Home gardeners need one-handed pruning shears for live stems: roses, fruit bushes, young branches. The cut must be clean, because bruised wood lets disease in. The shears must open by themselves between cuts. They must lock shut with the thumb of the hand that holds them, with the edge covered, because they travel in a pocket. They live outdoors among sap, soil and rain, and owners rarely clean them. When the cutters work loose, the owner should be able to reset them with one ordinary spanner.

They sell through hardware stores at about €25, so they may cost no more than €6 to make. We expect to make 100,000 a year.

We are a garden-tool maker with press, heat-treatment, grinding, forging, machining and assembly departments, and our own toolroom. Established suppliers cover castings, sintered parts, mouldings, springs, turned and headed parts, tube, wood, plating, painting and fasteners.

The closed shears must fit the flat belt pouch that we already sell, which sets the size limits below.

| Need | Target or limit |
|---|---|
| Live stem that the jaws take | 20 mm |
| Hand force multiplied on a 10 mm stem, hand at mid-grip | at least 3.5 times |
| Hardest squeeze, hand well back, nothing bent for good | 300 N |
| Force to close the empty shears, at mid-grip | at most 15 N |
| Thumb force to lock or unlock | at most 15 N |
| Closed length | at most 235 mm |
| Closed height across both handles | at most 80 mm |
| Mass | at most 250 g |
| Life | 50,000 cuts |
| Cost to make | at most €6 |

# The design

**Where the stem sits**

A clean cut in live wood settles the type first. An anvil cutter is simple and forgiving, but it presses the stem flat against a pad just as the blade comes through. I choose two cutters that pass each other: a concave hook that holds the stem and a convex blade that slices past it.

I put the middle of the grip 100 mm from the pivot. Multiplying the hand by 3.5 then needs a 10 mm stem no more than 28 mm out. With a 17 mm radius in the throat of the hook and a 50 mm radius on the blade, a 10 mm stem just fits 25 mm from the pivot with the jaws 40 degrees open: 100/25 = 4. The jaws meet it there at a steep angle, though, and may push it outwards before the blade bites.

The 20 mm stem is harder. At 40 degrees of opening it fits with its centre about 41 mm out, where the lever is only 100/41 = 2.4. Bringing it in to 25 mm would need about 70 degrees with these cutters, and the finger travel at mid-grip would grow from 2 × 100 × sin 20° = 68 mm to 115 mm. Many hands can't reach that, so I keep 40 degrees and accept heavier work on the thickest stems.

For strength I put the 300 N at 120 mm, a hand well back. That is 36 N·m: 1,440 N on a stem 25 mm out, 655 N at the tip, and up to 1,440 + 300 = 1,740 N on the pivot.

**Cutters and handles in one plane**

Forging each cutter and handle in one piece of steel would save screws. But a plain 13 × 12 × 100 mm steel bar weighs 122 g, and two of them use up the 250 g before there are any jaws. In aluminium the same bar weighs 42 g. Folded sheet handles would be light and cheap, but every seat and stop would be an added piece. So I die-cast the handles in A380, which gives me the tang pockets, finger stop, spring notches and stop pegs in one shot. At this volume the dies pay, and the €6 limit rules out machining those features.

The same limit makes both cutters flat blanks. The hook is 4 mm C45, hardened to about 48 HRC and blackened. With 655 N at the tip, its jaw bends most about 29 mm further in, where it is 6.6 mm deep and 3.2 mm thick: 655 × 29 / (3.2 × 6.6² / 6) = 820 MPa. Soft C45 would bend; at 48 HRC it yields at about 1,300 MPa, so it holds. The blade is 3.3 mm O1 at about 58 HRC, with a 23 degree edge and a 9 degree flank behind it. Its edge passes the hook's by about 3 mm in mid-jaw and 2.5 mm near the tip.

Both tangs lie on pocket floors in the plane where the cutters rub, so the handles stay in line and the squeeze doesn't twist the joint. The hook's M4 screws sit 13.3 mm apart in 4.5 mm holes, and alone they would let the tang turn about 2 degrees before they bore. Two cast pads on each pocket's walls therefore bear on the tang, which is held against them while the screws are driven. Elsewhere the pocket stands 0.4 mm clear.

The upper handle's arm is solid under a moulded TPE grip, so the skin has no ribs to sink over. The lower handle is bare and cored from behind. Under its spring notch it is 15.1 mm deep. At 12.9 mm I estimate 157 MPa at a corner of the notch in the 300 N squeeze, and A380 yields at about 160. The added depth brings that down to about 157 × (12.9 / 15.1)² = 115 MPa, and costs 2.5 g and about 2 mm of room for the forefinger.

**A joint that one spanner sets**

If the bolt turned with the blade, every cut would work at the nut. So the bolt has an 8 mm square that keys it to the hook and to a guide plate under the washer. Only the blade turns, on a 9.95 mm journal in a 10 mm bore. About 2.5 mm of journal carries load: 1,740 / (9.95 × 2.5) = 70 MPa, easy for a hardened bolt. Journal and square both end 0.3 mm short, so the nut draws the cutters together and takes up wear. Its nylon insert keeps the setting, and the square saves a second spanner.

**The spring in a narrow gap**

The 80 mm pouch keeps the closed handles close, which leaves 18.8 mm for the spring. I use 1.2 mm wire, 13.5 mm outside, ten active coils and 45 mm free length. It gives about 1.1 N/mm, so 29 N closed and 5 N open. Its arm is 32.5 mm, so closing takes 29 × 32.5 / 100 = 9.4 N at mid-grip before the cutters' friction.

Each end sits on a TPU seat whose post guides the coil. The two posts meet as a soft bumper. After 0.3 mm of squash each, the cast pegs inside them meet as the hard stop, with the spring at 18.2 mm. Its thirteen wire thicknesses are 15.6 mm solid. Wire of 1.4 mm would be solid at exactly 18.2 mm, so wire that thick doesn't fit.

**A lock for the holding thumb**

A loop at the tail is cheaper but needs the other hand. I put a button beside the nut instead. It moves 7 mm along a line through the pivot, and its pin's head drops into a notch in the blade's hub. The notch's wall runs parallel to the travel, so the spring can't push the pin out.

A 0.12 mm wave washer under the button pulls the pin's head against the hook with about 6 N, and that friction holds the button at either end. Two rubbing faces give 2 × 6 × 0.15 = 1.8 N greased and 2 × 6 × 0.45 = 5.4 N dry. A washer at the top of its tolerance presses with about 14 N, which makes 2 × 14 × 0.45 = 13 N dry. One of 0.15 mm would be twice as stiff, and could take 25 N once rain and soil have stripped the grease. These forces are with the handles squeezed shut. Otherwise the return spring presses the notch on the pin with about 80 N, which adds 2 × 80 × 0.15 = 24 N. A detent would click, but would add features and another force to control.

**Making and putting together**

The hook is blanked, its square and slot are shaved, and its land and relief are milled before hardening. The blade's bore is reamed and then ground; its faces and bevels are ground after hardening. Bolt, pin and button are cold-headed; the guide plate and wave washer are stamped. The seats are injection-moulded and the spring is coiled. I buy the M8 thin lock nut, its washer and the M4 and M5 pan-head screws.

The grip is moulded on first. The lock pin goes through the hook from behind, then guide plate, wave washer and button, and the pin's tail is riveted. The upper seat is pressed into its handle, which is then screwed to the hook; the lower handle gets its blade first and then its seat. The halves cross, the bolt enters from behind, and the nut is tightened until the cutters rub but swing freely. The spring goes over its posts last, with the jaws open.

**Against the brief**

- **20 mm stem:** met for room. Whether an ordinary hand can cut it at 2.4 to 1 is to be tested.
- **Force multiplied:** to be tested. It is 4 times with the stem 25 mm out, but falls below 3.5 if the stem slides out past 28 mm. At 25 mm the jaws stand about 59 degrees to each other, and only a friction of tan 29.5° = 0.57 keeps the stem there. Wet bark can't be trusted for that, so the curves of throat and blade must be redrawn to meet it at a flatter angle, and then tested.
- **300 N squeeze:** to be tested. I estimate about 115 MPa at a corner of the lower handle's spring notch, and A380 yields at about 160. The load on the tang pads also needs a test.
- **Closing force:** to be tested; 9.4 N plus friction.
- **Thumb force:** missed unless the handles are squeezed, and to be tested when they are. With the handles squeezed shut, it is 1.8 to 5.4 N at the washer's nominal force, and 13 N with a washer at the top of its tolerance and the grease gone. Without the squeeze, unlocking takes about 24 + 1.8 = 26 N even greased, which misses the 15 N. Either the notch moves further from the pivot, or the buyer agrees to a squeeze first; I have no answer yet. Unlocked, only about 1.8 N holds the greased button, and whether it stays put while cutting is to be tested.
- **Length and height:** met, 210 mm and about 71 mm.
- **Mass:** met, 220 g.
- **Life:** to be tested. The spring works close to its endurance limit, and its stress has to be worked out with the bowing included.
- **Cost:** not costed; suppliers' prices and our own hours must be added up before the dies are ordered. Flat blanks, cast-in features and standard fasteners serve it.

Locked, the jaws can still open up to about 1.6 degrees, or 1.5 mm at the tip, and the hook covers the edge there. One nut resets the joint.

The weak spots are my own trades. The spring has only 5 N left when open, so sticky sap may slow it. That uncleaned jaws still open by themselves isn't shown: the drag of sap has to be measured, and the spring made stronger if it falls short. The lock has no click. The oiled blade will rust if neglected, and the blackened parts too. As owners rarely clean them, this stays open until a coating or stainless steel is chosen. Prising the handles apart against the open stop is not a case that I size for, and the screws in both tangs would be the first doubt.

design.py (build123d, millimetres) builds the pieces and their assembly, and ends with product, the parts list, where each made piece names the folder of its shop programs. Its other words: bodies: what moves as one, the first standing still; joins: how the copies of a body hold; joints: a tree, each at 0 in the pose drawn; after: joints that move first; holds_by: the pair that keeps a setting, or hand, or load; flexible: thin and springy; stops: copies that meet at the end of a range; springs: their two ends; order: each copy with the way it comes from, and how far; show: about six seconds of the product at work; stands: false if it is held, hung or bolted down; set: formed after fitting; yearly: how many are made in a year; spec: the ratings, loads, sizes and flows of such a product.

FILE: design.py
"""Bypass pruner with a sliding thumb lock, closed and locked."""
from collections import namedtuple
from functools import cache
from math import cos, radians, sin, tan

from build123d import *


# Cutters and handles lie about the pivot: X along the handles, Z toward the nut, Z = 0 where the cutters rub.
# Outlines run clockwise, as corners (x, y, radius); a handle's corner also says how far in its edge is rounded.
PIVOT_HEIGHT = 35.2
OPENING = 40  # until the lower handle's front meets the hook's heel

# Pivot
THREAD, PITCH, THREAD_END, BOLT_DOME = 8, 1.25, 15, 0.8  # ISO metric M8
BORE, BORE_PLAY, SIDE_PLAY = 10, 0.05, 0.03
BOLT_FILLET, BORE_CHAMFER = 0.3, 0.5  # the bore's mouth clears the fillet under the head
SQUARE, SQUARE_R, SQUARE_PLAY, SQUARE_LEAD = 8.1, 1, 0.1, 0.3  # keys hook and guide plate on the bolt
SHOULDER_SHORT = 0.3  # journal and square end short, so that the nut can take up wear
BOLT_HEAD_D, BOLT_HEAD_H, BOLT_HEAD_R = 17, 3, 2
NUT_AF, NUT_HEX_H, NUT_CROWN, NUT_INSERT, NUT_H = 13, 4.5, 11.5, 9, 6.76  # ISO 10511 M8
WASHER_D, WASHER_BORE, WASHER_T = 15, 8.4, 1.6  # ISO 7092 M8

# Lock: it slides on a line through the pivot
LOCK_ANGLE, LOCKED, LOCK_TRAVEL = 48, 14, 7
PLATE_EYE, PLATE_ARM, PLATE_SLOT, TRACK_W, TRACK_L = 17, 11, 4.8, 7.5, 8
PLATE_T, TRACK_H, TRACK_SLOPE = 1.2, 0.3, 40
BUTTON_D, BUTTON_BOSS, BUTTON_DISH, PIN_DOME_D = 11, 8.5, 6.5, 4.5
BUTTON_RIM, BUTTON_FLOOR, BUTTON_H, PIN_DOME_H = 1.3, 1.5, 2.7, 0.7
PIN_HEAD_L, PIN_HEAD_W, PIN_HEAD_R, PIN_HEAD_H = 10, 8, 1.5, 2.8  # long, so that the thumb can't cock it
PIN_NECK, PIN_NECK_L, PIN_STEM, PIN_TAIL, BUTTON_BORE = 5.6, 3.5, 3.5, 2.4, 2.5
HOOK_SLOT, CHANNEL_PLAY, CHANNEL_DEPTH = 5.8, 0.8, 3.8
NOTCH_FLOOR, NOTCH_MOUTH = 8.7, 15
NOTCH_PLAY, NOTCH_SPARE = 0.2, 0.6  # at the wall that holds, and at the other, for the bumpers' give
WAVE_D, WAVE_BORE, WAVE_T, WAVE_BOW, WAVE_FREE_BOW = 10.5, 3.7, 0.12, 0.4, 1.1  # presses with 6 N


def on_lock(along, aside=0, radius=0):
    a = radians(LOCK_ANGLE)
    return along * cos(a) - aside * sin(a), along * sin(a) + aside * cos(a), radius


# Hook
HOOK_T = 4
HOOK_JAW = [(-55, -20.5, 0.8), (-39.5, -24, 50), (-11.8, -24, 16.5)]  # as blanked, with stock on its edge
HOOK_EDGE = [(-55, -21), (-39.5, -24.5, 50), (-11, -24.5, 17), (-12.3, -4, 10), (-17, 4)]
HOOK_BEVEL, HOOK_LAND = 60, 2  # the land is milled square to the rubbing face, the bevel above it ground
HOOK_TANG = [(41, 29, 5), (39.5, 16.5, 5), (26.5, 19.5, 6)]
HOOK = [*HOOK_JAW, (-13, 7, 16), (13, 25.5, 20), *HOOK_TANG, (15.5, 5.5, 10), (16, -10.5, 14), (4.5, -17, 3),
        (-11, -31, 50), (-42, -31, 40), (-52.5, -26, 6)]
RELIEF_LINE = [(11.5, -21), (-3.5, -9.5, 18), (-24.5, -27.5, 20), (-45, -27, 40), (-60, -22.5)]
RELIEF_DEPTH, RELIEF_R, RELIEF_W = 0.8, 1, 12  # milled flat, not coined to a slope
HOOK_SCREWS, SCREW_TURNS, HOOK_HOLE = [(21.8, 21.5), (35, 23.2)], (12, 82), 4.5  # ISO 273 medium hole

# Blade
BLADE_T = 3.3
BLADE_BACK = [(-53.5, -20.5, 3), (-27, -9, 90), (-5.5, 11, 10), (1, 16, 8)]
NOTCH_WALL, NOTCH_BACK = PIN_HEAD_W / 2 + NOTCH_PLAY, -PIN_HEAD_W / 2 - NOTCH_SPARE
NOTCH = [on_lock(NOTCH_MOUTH, NOTCH_WALL, 1), on_lock(NOTCH_FLOOR, NOTCH_WALL, 1.8),
         on_lock(NOTCH_FLOOR, NOTCH_BACK, 1.8), on_lock(NOTCH_MOUTH, NOTCH_BACK, 1)]
BLADE_TANG = [(15.5, 5, 4), (17, -5.5, 8), (33.5, -7.7, 4), (38, -14, 5)]
BLADE_EDGE = [(0.5, -13.5, 3), (-24.5, -33.5, 50), (-53, -24, 0.5)]  # heel, belly and tip
BLADE = [*BLADE_BACK, *NOTCH, *BLADE_TANG, (22.5, -28.5, 6), (15, -24.5, 5), (15, -19.5, 1), *BLADE_EDGE]
BLADE_BEVELS = [(9, 1.2), (23, 0.05)]  # angle and land of the flank and of the edge
BLUNT_HEEL, BLADE_RUN_OUT = 4.5, (-56, -23)
BLADE_SCREWS, BLADE_HOLE = [(29, -13.5), (21.6, -20.2)], 5.3  # ISO 273 fine hole

# Screws
Screw = namedtuple("Screw", "d pitch length head_d head_h")
M4, M5 = Screw(4, 0.7, 10, 7, 2.6), Screw(5, 0.8, 10, 9, 3.3)  # JIS B 1111 pan heads

# Handles
UPPER = [(6.5, 20, 2.5, 1), (15, 26, 20, 1), (49.5, 37.5, 7, 3.5), (57.5, 22.5, 20, 4.5), (75, 11, 45, 4.5),
         (124.5, 7.5, 150, 4.5), (157, -3, 2.5, 2), (154, -8, 5, 2), (140.5, -14, 7, 2.5), (117.5, -5.5, 100, 3),
         (78, -3.5, 80, 3.5), (37, 13.5, 35, 1.5), (20.5, 6.5, 2.5, 1)]
LOWER = [(19, -0.5, 3, 1.5), (42, -3, 15, 1.5), (66.5, -14, 70, 2), (113, -16.5, 100, 2), (141.5, -27.5, 4, 2),
         (136.5, -36.5, 5, 2.5), (113, -26.5, 80, 3.5), (67, -26.5, 60, 3.5), (40.5, -19.5, 15, 3.5),
         (25, -32.5, 6, 2), (13, -25, 5, 2), (13.5, -14, 20, 2)]
HALF_W, PALM_FLARE = 6.5, 0.5
EDGE_FORM = [(0, 0), (0.3, 0.06), (0.6, 0.17), (0.82, 0.36), (0.95, 0.66), (1, 1)]  # shares of width and rounding
DRAFT, CORE_DRAFT, TANG_PLAY = 2, 3.5, 0.4
HOOK_POCKET = [(0, 15, 1), (0, 35, 1), (20, 35, 1), (20, 26.4, 1), *HOOK_TANG, (13.3, 2.7, 1)]
RAMP_FOOT, RAMP_SLOPE, RAMP_L = (20, 25, 1), 30, 12  # the pocket's wall runs out low where it is thin
BLADE_POCKET = [(8, 5, 1), *BLADE_TANG, (24.5, -26.6, 2), (29, -43, 1), (7, -43, 1)]
HOOK_PADS, BLADE_PADS, PAD_L, PAD_H = [(20.5, 12), (34.5, 28)], [(20.2, -5), (34, -17.5)], 5, 3
HEAD_RIBS, HEAD_CORE = [(39.5, 32), (44, 22), (49.5, 11)], (3.8, -2)  # the cores' width and floor
LOWER_RIBS = [(41, -10), (55, -14.5), (69, -19), (84, -20), (99, -20.5), (115, -22.5), (134, -29.5)]
LOWER_CORE, RIB_T = (4.8, 2.5), 2
GATE_W, GATE_T, UPPER_GATE, LOWER_GATE = 3.5, 1.7, (46.2, 35.2), (13.4, -21.7)
GRIP_ZONE = [(40, 41, 1), (170, 41, 1), (170, -20, 1), (50, -20, 1), (56, 7.8, 2), (51, 14, 20)]
GRIP_WALL, ARM_W, ARM_ROUNDING = 1.5, 9.4, 0.4  # the grip's sides are thicker, and lead the melt along
GRIP_PINS, GRIP_PIN_D, GRIP_PIN_TIP = [(95, 2.5), (140, -5)], 3, -4  # for the mould's pins

# Spring and its seats
SPRING_AT, SPRING_LEAN = (33.5, 4.7), 8
SPRING_D, SPRING_WIRE = 13.5, 1.2
SPRING_COILS, SPRING_L, SPRING_FREE = 10, 18.8, 45  # presses with 5 N open and 30 N closed
SEAT_L, SEAT_W, SEAT_T, SEAT_SLOPE, SEAT_R = 16.5, 15.5, 0.8, 10, 2
POST_D, POST_TAPER, PEG_D, PEG_GRIP, PEG_RING = 10, 4, 5.5, 0.4, 0.3
POST_GIVE = 0.3  # each post is squashed so far before the pegs inside meet as the hard stop

PITCH_D = THREAD - 0.65 * PITCH
BOLT_SEAT = -BLADE_T - SIDE_PLAY
PLATE_TOP = HOOK_T + PLATE_T
SQUARE_END = PLATE_TOP - SHOULDER_SHORT
THREAD_START = SQUARE_END + PITCH
BUTTON_Z = PLATE_TOP + TRACK_H + WAVE_T + WAVE_BOW
WAVE_R = WAVE_D**2 / (8 * WAVE_BOW) + WAVE_BOW / 2
TRACK_UNDER = TRACK_W - 2 * PLATE_T * tan(radians(TRACK_SLOPE / 2))
CLEAR = HALF_W + 1  # where the pockets begin, clear of the handle's side
SEAT_H = SEAT_T + SPRING_L / 2
PEG_L = SEAT_H - POST_GIVE
BUTTON = [(0, 0), (BUTTON_D / 2, 0, 0.2), (BUTTON_D / 2, BUTTON_RIM, 0.6), (BUTTON_BOSS / 2 + 0.2, BUTTON_RIM, 0.4),
          (BUTTON_BOSS / 2, BUTTON_H, 0.3), (BUTTON_DISH / 2, BUTTON_H, 0.3), (BUTTON_DISH / 2 - 0.4, BUTTON_FLOOR, 0.3),
          (0, BUTTON_FLOOR)]
PIN_STEPS = [(PIN_NECK / 2 - 0.3, PIN_NECK_L), (PIN_STEM / 2, HOOK_T + 0.3), (PIN_STEM / 2, BUTTON_Z),
             (PIN_TAIL / 2, BUTTON_Z)]
BLADE_REAR = Pos(Z=-BLADE_T) * Rot(X=180)
LOCK_LINE = Rot(Z=LOCK_ANGLE)
SLOT_MIDDLE = Pos(LOCKED + LOCK_TRAVEL / 2)
FLARE_AXIS = Axis(SPRING_AT, (0, -1, 0))
LOWER_SEAT, UPPER_SEAT = (Pos(*SPRING_AT) * Rot(Z=-SPRING_LEAN) * Rot(X=turn) * Pos(Z=-SEAT_H) for turn in (-90, 90))
STANDING = (Align.CENTER, Align.CENTER, Align.MIN)


def outline(corners, z=0, inset=0, rounding=0):
    """The face within the corners at height z, drawn in by inset and by a share of each corner's rounding."""
    points, radii = [], []
    for a, b, c in zip(corners[-1:] + corners, corners, corners[1:] + corners[:1]):
        into, out = (Vector(b[:2]) - a[:2]).normalized(), (Vector(c[:2]) - b[:2]).normalized()
        depth = inset + (rounding * b[3] if rounding else 0)
        points.append(Vector(b[:2]) + (into + out).cross(Vector(Z=depth)) / (1 + into.dot(out)))
        radii.append(max(b[2] + (depth if into.cross(out).Z > 0 else -depth), 0.5))
    with BuildSketch(Plane.XY.offset(z)) as face:
        with BuildLine():
            FilletPolyline(points[::-1], radius=radii[::-1], close=True)
        make_face()
    return face.sketch.face()


def path(corners):
    with BuildLine() as line:
        FilletPolyline([c[:2] for c in corners], radius=[c[2] for c in corners[1:-1]])
    return line.wire()


def across(line):
    """The plane across the start of a line: its x points to the line's right, its y along Z."""
    return Plane(line @ 0, x_dir=(line % 0).cross(Vector(Z=1)), z_dir=-(line % 0))


def bevel(edge, angle, land, face):
    """What the wheel takes off an edge that has the metal on its right, from Z = land out to Z = face."""
    rise, top = tan(radians(angle)), 1.05 * face
    with BuildPart() as cut:
        with BuildSketch(across(edge)):
            Polygon((-1, land - rise), ((top - land) / rise, top), (-1, top), align=None)
        sweep(path=edge)
    return cut.part


def make_hook():
    with BuildPart() as hook:
        with BuildSketch():
            add(outline(HOOK))
            RectangleRounded(SQUARE, SQUARE, SQUARE_R, rotation=LOCK_ANGLE, mode=Mode.SUBTRACT)
            with Locations(LOCK_LINE * SLOT_MIDDLE):
                RectangleRounded(LOCK_TRAVEL + PIN_NECK, HOOK_SLOT, SQUARE_R, mode=Mode.SUBTRACT)
        extrude(amount=HOOK_T)
        with Locations(HOOK_SCREWS):
            Hole(HOOK_HOLE / 2)
        relief, edge = path(RELIEF_LINE), path(HOOK_EDGE)
        with BuildSketch(across(relief)), Locations((0, HOOK_T - RELIEF_DEPTH)):
            RectangleRounded(RELIEF_W, HOOK_T, RELIEF_R, align=(Align.MAX, Align.MIN))
        sweep(path=relief, mode=Mode.SUBTRACT)
        with BuildSketch(across(edge)):
            Rectangle(HOOK_T, HOOK_T, align=(Align.MAX, Align.MIN))
        sweep(path=edge, mode=Mode.SUBTRACT)
        add(bevel(edge, HOOK_BEVEL, HOOK_LAND, HOOK_T), mode=Mode.SUBTRACT)
    return hook.part


def cutting_edge():
    edge = path([*BLADE_EDGE[:2], BLADE_RUN_OUT])
    return edge.trim(BLUNT_HEEL / edge.length, 1)


def make_blade():
    with BuildPart() as blade:
        extrude(outline(BLADE), -BLADE_T)
        with Locations(BLADE_REAR):
            CounterSinkHole(BORE / 2, BORE / 2 + BORE_CHAMFER, counter_sink_angle=90)
        with Locations(BLADE_SCREWS):
            Hole(BLADE_HOLE / 2)
        for angle, land in BLADE_BEVELS:
            add(bevel(cutting_edge(), -angle, -land, -BLADE_T), mode=Mode.SUBTRACT)
    return blade.part


def handle_body(corners, flare=0, inset=0, rounding=1, half_w=HALF_W):
    """A handle with rounded edges, parted at Z = 0; its sides spread toward the tail by the angle flare."""
    with BuildPart() as body:
        loft([outline(corners, half_w * height, inset, rounding * share).rotate(FLARE_AXIS, flare * height)
              for height, share in EDGE_FORM])
        mirror(about=Plane.XY)
    return body.part


@cache
def upper_body():
    return handle_body(UPPER, PALM_FLARE)


def pocket(face, floor, radius):
    """A drafted hollow from a face behind the handle up to Z = floor."""
    with BuildPart() as hollow:
        extrude(face, CLEAR + floor, taper=CORE_DRAFT)
        fillet(hollow.edges().group_by(Axis.Z)[-1], radius)
    return hollow.part


def tang_pocket(corners, pads):
    """Clear of the tang but for two pads on its walls, which bear on the tang when the hand squeezes."""
    mouth = TANG_PLAY + CLEAR * tan(radians(CORE_DRAFT))
    with BuildPart() as hollow:
        add(pocket(outline(corners, -CLEAR, -mouth), 0, 0.5))
        with BuildSketch():
            with Locations(pads):
                Circle(PAD_L / 2)
            add(outline(corners), mode=Mode.SUBTRACT)
        extrude(amount=-PAD_H, mode=Mode.SUBTRACT)
    return hollow.part


def cores(ribs, width, floor):
    """The row of pockets in a handle's back, one between each two ribs"""
    with BuildSketch(Plane.XY.offset(-CLEAR)) as mouths:
        for a, b in zip(map(Vector, ribs), map(Vector, ribs[1:])):
            with Locations(Plane((a + b) / 2, x_dir=b - a).location):
                RectangleRounded((b - a).length - RIB_T, width, 1.8)
    return pocket(mouths.sketch, floor, 1)


def pin_channel():
    """Room for the lock pin's head in the floor of the hook's pocket"""
    with BuildPart() as channel:
        with BuildSketch(Plane.XY.offset(1)), Locations(LOCK_LINE * SLOT_MIDDLE):
            RectangleRounded(LOCK_TRAVEL + PIN_HEAD_L, PIN_HEAD_W, PIN_HEAD_R)
            offset(amount=CHANNEL_PLAY)
        extrude(amount=-CHANNEL_DEPTH - 1, taper=CORE_DRAFT)
        fillet(channel.edges().group_by(Axis.Z)[0], 0.8)
    return channel.part


def seat_notch(reach=SEAT_W):
    """The notch that a spring seat fills, standing on its floor; it is drafted from the handle's parting."""
    mouth = SEAT_L + 2 * SEAT_H * tan(radians(SEAT_SLOPE))
    with BuildPart() as notch:
        with BuildSketch(Plane.XZ) as section:
            Trapezoid(mouth, SEAT_H, 90 + SEAT_SLOPE, align=(Align.CENTER, Align.MIN))
            fillet(section.vertices().group_by(Axis.Y)[0], SEAT_R)
        extrude(amount=reach, both=True, taper=-DRAFT)
    return notch.part


def peg(diameter=PEG_D, length=PEG_L):
    """The stud that a spring seat is pressed on; its ring keeps the seat there, its tip is the hard stop"""
    with BuildPart() as stud:
        with BuildSketch(Plane.XY.offset(-0.5)):
            Circle(diameter / 2)
        extrude(amount=length + 0.5)
        fillet(stud.edges().sort_by(Axis.Z)[-1], 0.5)
        with Locations(Pos(Z=PEG_L / 3)):
            Torus(diameter / 2 + PEG_RING - 1, 1)
    return stud.part


def grip_zone(lap=0):
    return extrude(outline(GRIP_ZONE, inset=-lap), 2 * HALF_W, both=True, mode=Mode.PRIVATE)


def grip_pins():
    """The pins that hold the arm in the middle of the grip's mould, by two holes in its back"""
    with BuildPart() as pins:
        with BuildSketch(Plane.XY.offset(GRIP_PIN_TIP)), Locations(GRIP_PINS):
            Circle(GRIP_PIN_D / 2)
        extrude(amount=-HALF_W, taper=-CORE_DRAFT)
        fillet(pins.edges().group_by(Axis.Z)[-1], 0.5)
    return pins.part


@cache
def grip_core():
    """The upper handle's arm where the grip covers it: solid, so that the grip has no ribs to sink over"""
    with BuildPart() as core:
        add(handle_body(UPPER, inset=GRIP_WALL, rounding=ARM_ROUNDING, half_w=ARM_W / 2))
        add(grip_zone(lap=1), mode=Mode.INTERSECT)
        with Locations(UPPER_GATE):  # a pad where the gate is trimmed
            Box(GATE_W, GRIP_WALL, GATE_T, align=(Align.CENTER, Align.MAX, Align.CENTER))
    return core.part


def upper_casting():
    with BuildPart() as casting:
        add(upper_body())
        add(grip_zone(), mode=Mode.SUBTRACT)
        add(grip_core())
        mirror(tang_pocket(HOOK_POCKET, HOOK_PADS), Plane.XY, mode=Mode.SUBTRACT)
        with Locations(Pos(*RAMP_FOOT) * Rot(Y=-RAMP_SLOPE)):
            Box(RAMP_L, RAMP_L, CLEAR, align=Align.MIN, mode=Mode.SUBTRACT)
        add([pin_channel(), cores(HEAD_RIBS, *HEAD_CORE), grip_pins()], mode=Mode.SUBTRACT)
        with Locations(UPPER_SEAT):
            add(seat_notch(), mode=Mode.SUBTRACT)
            add(peg())
    return casting.part


def make_upper_handle():
    with BuildPart() as handle:
        add(upper_casting())
        with Locations(HOOK_SCREWS):
            Hole(M4.d / 2)
    return handle.part


def make_grip():
    with BuildPart() as grip:
        add(upper_body())
        add(grip_zone(), mode=Mode.INTERSECT)
        add(grip_core(), mode=Mode.SUBTRACT)
        add(grip_pins(), mode=Mode.SUBTRACT)
    return grip.part


def lower_casting():
    with BuildPart() as casting:
        add(handle_body(LOWER))
        split(bisect_by=Plane.YZ.offset(LOWER_GATE[0]))  # a small flat where the gate is trimmed
        add([tang_pocket(BLADE_POCKET, BLADE_PADS), cores(LOWER_RIBS, *LOWER_CORE)], mode=Mode.SUBTRACT)
        with Locations(LOWER_SEAT):
            add(seat_notch(), mode=Mode.SUBTRACT)
            add(peg())
    return casting.part


def make_lower_handle():
    with BuildPart() as handle:
        add(lower_casting())
        with Locations(BLADE_SCREWS):
            Hole(M5.d / 2)
    return handle.part


def spring_seat(corners, place):
    """A pad that carries the handle's outline across its notch, with a cup for the spring and a hollow bumper post."""
    with BuildPart() as seat:
        add(place.inverse() * handle_body(corners, half_w=SEAT_W / 2))
        add(seat_notch(), mode=Mode.INTERSECT)
        with Locations(Pos(Z=SEAT_T)):
            Cone(SPRING_D / 2 + 0.2, SPRING_D / 2 + 1, SEAT_H, align=STANDING, mode=Mode.SUBTRACT)
        with BuildSketch(Plane.XY.offset(SEAT_T)):
            Circle(POST_D / 2)
        extrude(amount=SPRING_L / 2, taper=POST_TAPER)
        fillet(seat.edges().sort_by(Axis.Z)[-1], 0.5)
        add(peg(PEG_D - PEG_GRIP, SEAT_H + 1), mode=Mode.SUBTRACT)
    return seat.part


def make_upper_seat():
    return spring_seat(UPPER, UPPER_SEAT)


def make_lower_seat():
    return spring_seat(LOWER, LOWER_SEAT)


def make_pivot_bolt():
    shoulder, tip = (BORE - BORE_PLAY) / 2, (0, THREAD_END + BOLT_DOME)
    with BuildPart() as bolt:
        with BuildSketch(Plane.XY.offset(BOLT_SEAT)):
            Circle(BOLT_HEAD_D / 2)
        extrude(amount=-BOLT_HEAD_H)
        fillet(bolt.edges().sort_by(Axis.Z)[0], BOLT_HEAD_R)
        with BuildSketch(Plane.XY.offset(BOLT_SEAT)):
            Circle(shoulder)
        extrude(amount=SQUARE_END - BOLT_SEAT)
        fillet(bolt.edges(Select.LAST).sort_by(Axis.Z)[0], BOLT_FILLET)
        chamfer(bolt.edges().sort_by(Axis.Z)[-1], SQUARE_LEAD)
        with BuildSketch(Plane.XY.offset(-SHOULDER_SHORT)):
            Circle(BOLT_HEAD_D / 2)
            Rectangle(SQUARE - SQUARE_PLAY, SQUARE - SQUARE_PLAY, mode=Mode.SUBTRACT)
        extrude(amount=PLATE_TOP, mode=Mode.SUBTRACT)
        with BuildSketch(Plane.XZ):
            with BuildLine():
                shank = Polyline(tip, (0, 0), (PITCH_D / 2, 0), (PITCH_D / 2, THREAD_START), (THREAD / 2, THREAD_START),
                                 (THREAD / 2, THREAD_END - 0.4), (PITCH_D / 2, THREAD_END))
                TangentArc(tip, shank @ 1, tangent=(1, 0))
            make_face()
        revolve()
    return bolt.part


def track(z, width):
    """The embossed track on which the wave washer rubs."""
    with BuildPart() as emboss:
        with BuildSketch(Plane.XY.offset(z)), Locations(SLOT_MIDDLE):
            SlotCenterToCenter(TRACK_L, width)
        extrude(amount=TRACK_H, taper=90 - TRACK_SLOPE)
    return emboss.part


def plate_outline():
    with BuildSketch() as keyhole:
        Circle(PLATE_EYE / 2)
        SlotCenterPoint(((LOCKED + LOCK_TRAVEL) / 2, 0), (0, 0), PLATE_ARM)
        fillet(keyhole.vertices().filter_by_position(Axis.X, 1, PLATE_EYE / 2), 1)
    return keyhole.face()

def make_guide_plate():
    with BuildPart() as plate:
        extrude(plate_outline(), PLATE_T)
        add(track(PLATE_T, TRACK_W))
        add(track(0, TRACK_UNDER), mode=Mode.SUBTRACT)
        with BuildSketch():
            RectangleRounded(SQUARE, SQUARE, SQUARE_R)
            with Locations(SLOT_MIDDLE):
                SlotCenterToCenter(LOCK_TRAVEL, PLATE_SLOT)
        extrude(amount=PLATE_T + TRACK_H, mode=Mode.SUBTRACT)
    return plate.part


def make_button():
    """Its top is dished, so that the thumb has a rim to push on."""
    with BuildPart() as button:
        with BuildSketch(Plane.XZ):
            make_face(path(BUTTON).close())
        revolve()
        Hole(BUTTON_BORE / 2)
    return button.part

def pin_body(tip):
    """Oblong head, square neck, stem and tail; the stem's shoulder carries the button and sets the washer's squeeze."""
    with BuildPart() as pin:
        with BuildSketch():
            RectangleRounded(PIN_HEAD_L, PIN_HEAD_W, PIN_HEAD_R)
        extrude(amount=-PIN_HEAD_H)
        with BuildSketch():
            RectangleRounded(PIN_NECK, PIN_NECK, SQUARE_R)
        extrude(amount=PIN_NECK_L)
        with BuildSketch(Plane.XZ):
            Polygon((0, PIN_NECK_L), *PIN_STEPS, (PIN_TAIL / 2, tip), (0, tip), align=None)
        revolve()
    return pin.part


def make_lock_pin():
    """As set: its tail is spun to a dome in the button's dish."""
    top = BUTTON_Z + BUTTON_FLOOR
    with BuildPart() as pin:
        add(pin_body(top))
        with BuildSketch(Plane.XZ):
            with BuildLine():
                corner = Polyline((0, top + PIN_DOME_H), (0, top), (PIN_DOME_D / 2, top))
                TangentArc(corner @ 0, corner @ 1, tangent=(1, 0))
            make_face()
        revolve()
    return pin.part


def ring(outside, bore, height):
    with BuildPart() as tube:
        Cylinder(outside / 2, height, align=STANDING)
        Hole(bore / 2)
    return tube.part


def make_spring():
    """A coil that bows as the handles swing, drawn as a tube of its closed length"""
    return ring(SPRING_D, SPRING_D - 2 * SPRING_WIRE, SPRING_L)


def make_washer():
    return ring(WASHER_D, WASHER_BORE, WASHER_T)


def make_wave_washer():
    """One wave, as fitted: its crest lies across the track, and its ends press under the button."""
    with BuildPart() as washer:
        with BuildSketch(Plane.XZ), Locations((0, WAVE_R + WAVE_T)):
            Circle(WAVE_R + WAVE_T)
            Circle(WAVE_R, mode=Mode.SUBTRACT)
        extrude(amount=WAVE_D, both=True)
        add(ring(WAVE_D, WAVE_BORE, WAVE_R), mode=Mode.INTERSECT)
    return washer.part


def make_lock_nut():
    flat, corner = NUT_AF / 2 - 0.1, NUT_AF / 2 + 1.1
    with BuildPart() as nut:
        with BuildSketch(Plane.XZ) as section:
            Polygon((THREAD / 2, 0), (flat, 0), (corner, 0.8), (corner, NUT_HEX_H - 0.8), (flat, NUT_HEX_H),
                    (NUT_CROWN / 2, NUT_HEX_H), (NUT_CROWN / 2, NUT_H), (NUT_INSERT / 2, NUT_H),
                    (NUT_INSERT / 2, NUT_H - 0.5), (THREAD / 2, NUT_H - 0.5), align=None)
            fillet(section.vertices().group_by(Axis.Y)[-1].sort_by(Axis.X)[-1], 0.9)
        revolve()
        with BuildSketch():
            RegularPolygon(NUT_AF / 2, 6, major_radius=False)
        extrude(amount=NUT_H, mode=Mode.INTERSECT)
    return nut.part


def make_screw(size):
    with BuildPart() as screw:
        Cylinder(size.head_d / 2, size.head_h, align=STANDING)
        fillet(screw.edges().sort_by(Axis.Z)[-1], 0.4 * size.d)
        with BuildSketch():
            Circle(size.d / 2)
        extrude(amount=-size.length)
        chamfer(screw.edges().sort_by(Axis.Z)[0], 0.5)
        for plane in Plane.XZ, Plane.YZ:  # No. 2 cross recess
            with BuildSketch(plane), Locations((0, size.head_h)):
                Trapezoid(4.4, 2.2, 125, align=(Align.CENTER, Align.MAX))
            extrude(amount=0.5, both=True, mode=Mode.SUBTRACT)
        with BuildSketch(Plane.XY.offset(size.head_h)):  # slot
            Rectangle(size.head_d + 1, 1)
        extrude(amount=-1.2, mode=Mode.SUBTRACT)
    return screw.part


def bought_screw(size, grams):
    return {"bought": f"pan head screw JIS B 1111 M{size.d}x{size.length}, class 8.8, cross and slot, thread lock",
            "material": "bolt steel 23MnB4", "finish": "zinc steel", "grams": grams,
            "threads": [{"male": True, "d": size.d, "pitch": size.pitch, "from": [0, 0, 0], "to": [0, 0, -size.length]}]}


POSE = Location((0, 0, PIVOT_HEIGHT), (90, 0, 0))
LOCK = POSE * LOCK_LINE * Pos(LOCKED)
SPRING_FOOT, SPRING_TOP = (POSE * seat * Pos(Z=SEAT_T) for seat in (LOWER_SEAT, UPPER_SEAT))
FRONT, BACK = [0, -1, 0], [0, 1, 0]

if __name__ == "__main__":
    m4, m5 = make_screw(M4), make_screw(M5)
    assembly = Compound(children=[
        POSE * make_hook(),  # Hook-1
        POSE * make_blade(),  # Blade-1
        POSE * make_upper_handle(),  # Upper handle-1
        POSE * make_grip(),  # Grip-1
        POSE * make_lower_handle(),  # Lower handle-1
        POSE * UPPER_SEAT * make_upper_seat(),  # Upper seat-1
        POSE * LOWER_SEAT * make_lower_seat(),  # Lower seat-1
        SPRING_TOP * make_spring(),  # Spring-1
        POSE * LOCK_LINE * make_pivot_bolt(),  # Pivot bolt-1
        POSE * LOCK_LINE * Pos(Z=HOOK_T) * make_guide_plate(),  # Guide plate-1
        POSE * Pos(Z=PLATE_TOP) * make_washer(),  # Washer-1
        POSE * Pos(Z=PLATE_TOP + WASHER_T) * make_lock_nut(),  # Lock nut-1
        LOCK * make_lock_pin(),  # Lock pin-1
        LOCK * Pos(Z=PLATE_TOP + TRACK_H) * make_wave_washer(),  # Wave washer-1
        LOCK * Pos(Z=BUTTON_Z) * make_button(),  # Button-1
        *[POSE * Pos(x, y, HOOK_T) * Rot(Z=turn) * m4 for (x, y), turn in zip(HOOK_SCREWS, SCREW_TURNS)],  # Hook screw
        *[POSE * Pos(x, y) * BLADE_REAR * m5 for x, y in BLADE_SCREWS],  # Blade screw
    ])

product = {
    "name": "Bypass pruner",
    "yearly": 100000,
    "pieces": {
        "Hook": {"folder": "hook", "material": "steel C45", "finish": "blackened steel"},
        "Blade": {"folder": "blade", "material": "tool steel O1", "finish": "steel"},
        # Both handles are bright under a clear lacquer
        "Upper handle": {"folder": "upper_handle", "material": "aluminium A380", "finish": "aluminium"},
        "Lower handle": {"folder": "lower_handle", "material": "aluminium A380", "finish": "aluminium"},
        "Grip": {"folder": "grip", "material": "TPE", "finish": "#f5240a plastic"},
        "Upper seat": {"folder": "upper_seat", "material": "TPU", "finish": "black plastic"},  # 60 Shore D
        "Lower seat": {"folder": "lower_seat", "material": "TPU", "finish": "black plastic"},  # 60 Shore D
        "Spring": {"folder": "spring", "material": "spring steel", "finish": "blackened steel"},
        "Pivot bolt": {"folder": "pivot_bolt", "material": "bolt steel 23MnB4", "finish": "zinc steel"},
        "Guide plate": {"folder": "guide_plate", "material": "steel DC01", "finish": "zinc steel"},
        "Lock pin": {"folder": "lock_pin", "material": "case-hardening steel 16MnCr5", "finish": "blackened steel",
                     "set": True},
        "Wave washer": {"folder": "wave_washer", "material": "stainless spring steel 301", "finish": "stainless steel",
                        "flexible": True},
        "Button": {"folder": "button", "material": "cold-heading steel C10C", "finish": "blackened steel"},
        "Lock nut": {"bought": "thin nylon-insert lock nut ISO 10511 for M8", "material": "steel", "finish": "zinc steel",
                     "grams": 4,
                     "threads": [{"male": False, "d": THREAD, "pitch": PITCH, "from": [0, 0, 0], "to": [0, 0, NUT_HEX_H]}]},
        "Washer": {"bought": "small washer ISO 7092 for M8", "material": "steel", "finish": "zinc steel", "grams": 1.5},
        "Hook screw": bought_screw(M4, 1.5),
        "Blade screw": bought_screw(M5, 2.6),
    },
    "bodies": {
        "hook lever": ["Hook-1", "Upper handle-1"],
        "blade lever": ["Blade-1", "Lower handle-1", "Blade screw-1", "Blade screw-2", "Lower seat-1"],
        "lock": ["Lock pin-1", "Wave washer-1", "Button-1"],
    },
    "joins": [
        ["Grip-1", "Upper handle-1", "overmould"],
        ["Upper seat-1", "Upper handle-1", "press"],  # and snapped over the peg's ring
        ["Lower seat-1", "Lower handle-1", "press"],  # and snapped over the peg's ring
        ["Lock pin-1", "Button-1", "stake"],
    ],
    "joints": [
        {"name": "lock", "type": "slide", "on": "hook lever", "moves": "lock", "at": LOCK.position,
         "axis": LOCK.x_axis.direction, "range": [0, LOCK_TRAVEL], "holds_by": ["Wave washer-1", "Guide plate-1"]},
        # Locked, it still opens 1.6 degrees until the notch meets the pin; the hook still covers the edge
        {"name": "open", "type": "hinge", "on": "hook lever", "moves": "blade lever", "at": POSE.position,
         "axis": BACK, "range": [0, OPENING], "after": {"lock": LOCK_TRAVEL}},
    ],
    "stops": [
        {"joint": "open", "at": 0, "between": ["Lower seat-1", "Upper seat-1"]},
        {"joint": "open", "at": OPENING, "between": ["Lower handle-1", "Hook-1"]},
        {"joint": "lock", "at": 0, "between": ["Lock pin-1", "Hook-1"]},
        {"joint": "lock", "at": LOCK_TRAVEL, "between": ["Lock pin-1", "Hook-1"]},
    ],
    "springs": [{"copy": "Spring-1", "from": ["hook lever", SPRING_TOP.position],
                 "to": ["blade lever", SPRING_FOOT.position]}],
    "order": [
        {"put": ["Hook-1"]},
        {"put": ["Lock pin-1"], "from": BACK, "travel": 20},
        {"put": ["Guide plate-1"], "from": FRONT, "travel": 15},
        {"put": ["Wave washer-1"], "from": FRONT, "travel": 15},  # on the greased track
        {"put": ["Button-1"], "from": FRONT, "travel": 15},
        {"group": "upper", "steps": [
            {"put": ["Upper handle-1"]},
            {"put": ["Grip-1"], "from": [1, 0, 0], "travel": 120},  # moulded on, not slid on
            {"put": ["Upper seat-1"], "from": SPRING_TOP.z_axis.direction, "travel": 15}]},
        {"put": ["@upper"], "from": BACK, "travel": 20},
        {"put": ["Hook screw-1", "Hook screw-2"], "from": FRONT, "travel": 20},  # with the tang held on its pads
        {"group": "lower", "steps": [
            {"put": ["Lower handle-1"]},
            {"put": ["Blade-1"], "from": BACK, "travel": 15},
            {"put": ["Blade screw-1", "Blade screw-2"], "from": BACK, "travel": 20},  # with the tang held on its pads
            {"put": ["Lower seat-1"], "from": SPRING_FOOT.z_axis.direction, "travel": 15}]},
        {"put": ["@lower"], "from": BACK, "travel": 25},
        {"put": ["Pivot bolt-1"], "from": BACK, "travel": 30},
        {"put": ["Washer-1"], "from": FRONT, "travel": 20},
        {"put": ["Lock nut-1"], "from": FRONT, "travel": 20},  # until the cutters rub but swing freely
        {"put": ["Spring-1"], "from": FRONT, "travel": 25},  # goes over the posts while the jaws are open
    ],
    "show": [
        {"move": {"lock": LOCK_TRAVEL}, "seconds": 0.7},
        {"move": {"open": OPENING}, "seconds": 1},
        {"move": {"open": 0}, "seconds": 1.3},
        {"move": {"open": OPENING}, "seconds": 1},
        {"move": {"open": 0}, "seconds": 1.3},
        {"move": {"lock": 0}, "seconds": 0.7},
    ],
    "stands": False,
    "spec": {"size": [210, None, 70], "grams": 220, "use": "outdoor", "loads": [{"joint": "open", "newtons": 300}],
             "work": [{"drive": "open", "by": "hand", "out": "open", "travel": OPENING},
                      {"drive": "lock", "by": "finger", "out": "lock", "travel": LOCK_TRAVEL}]},
}
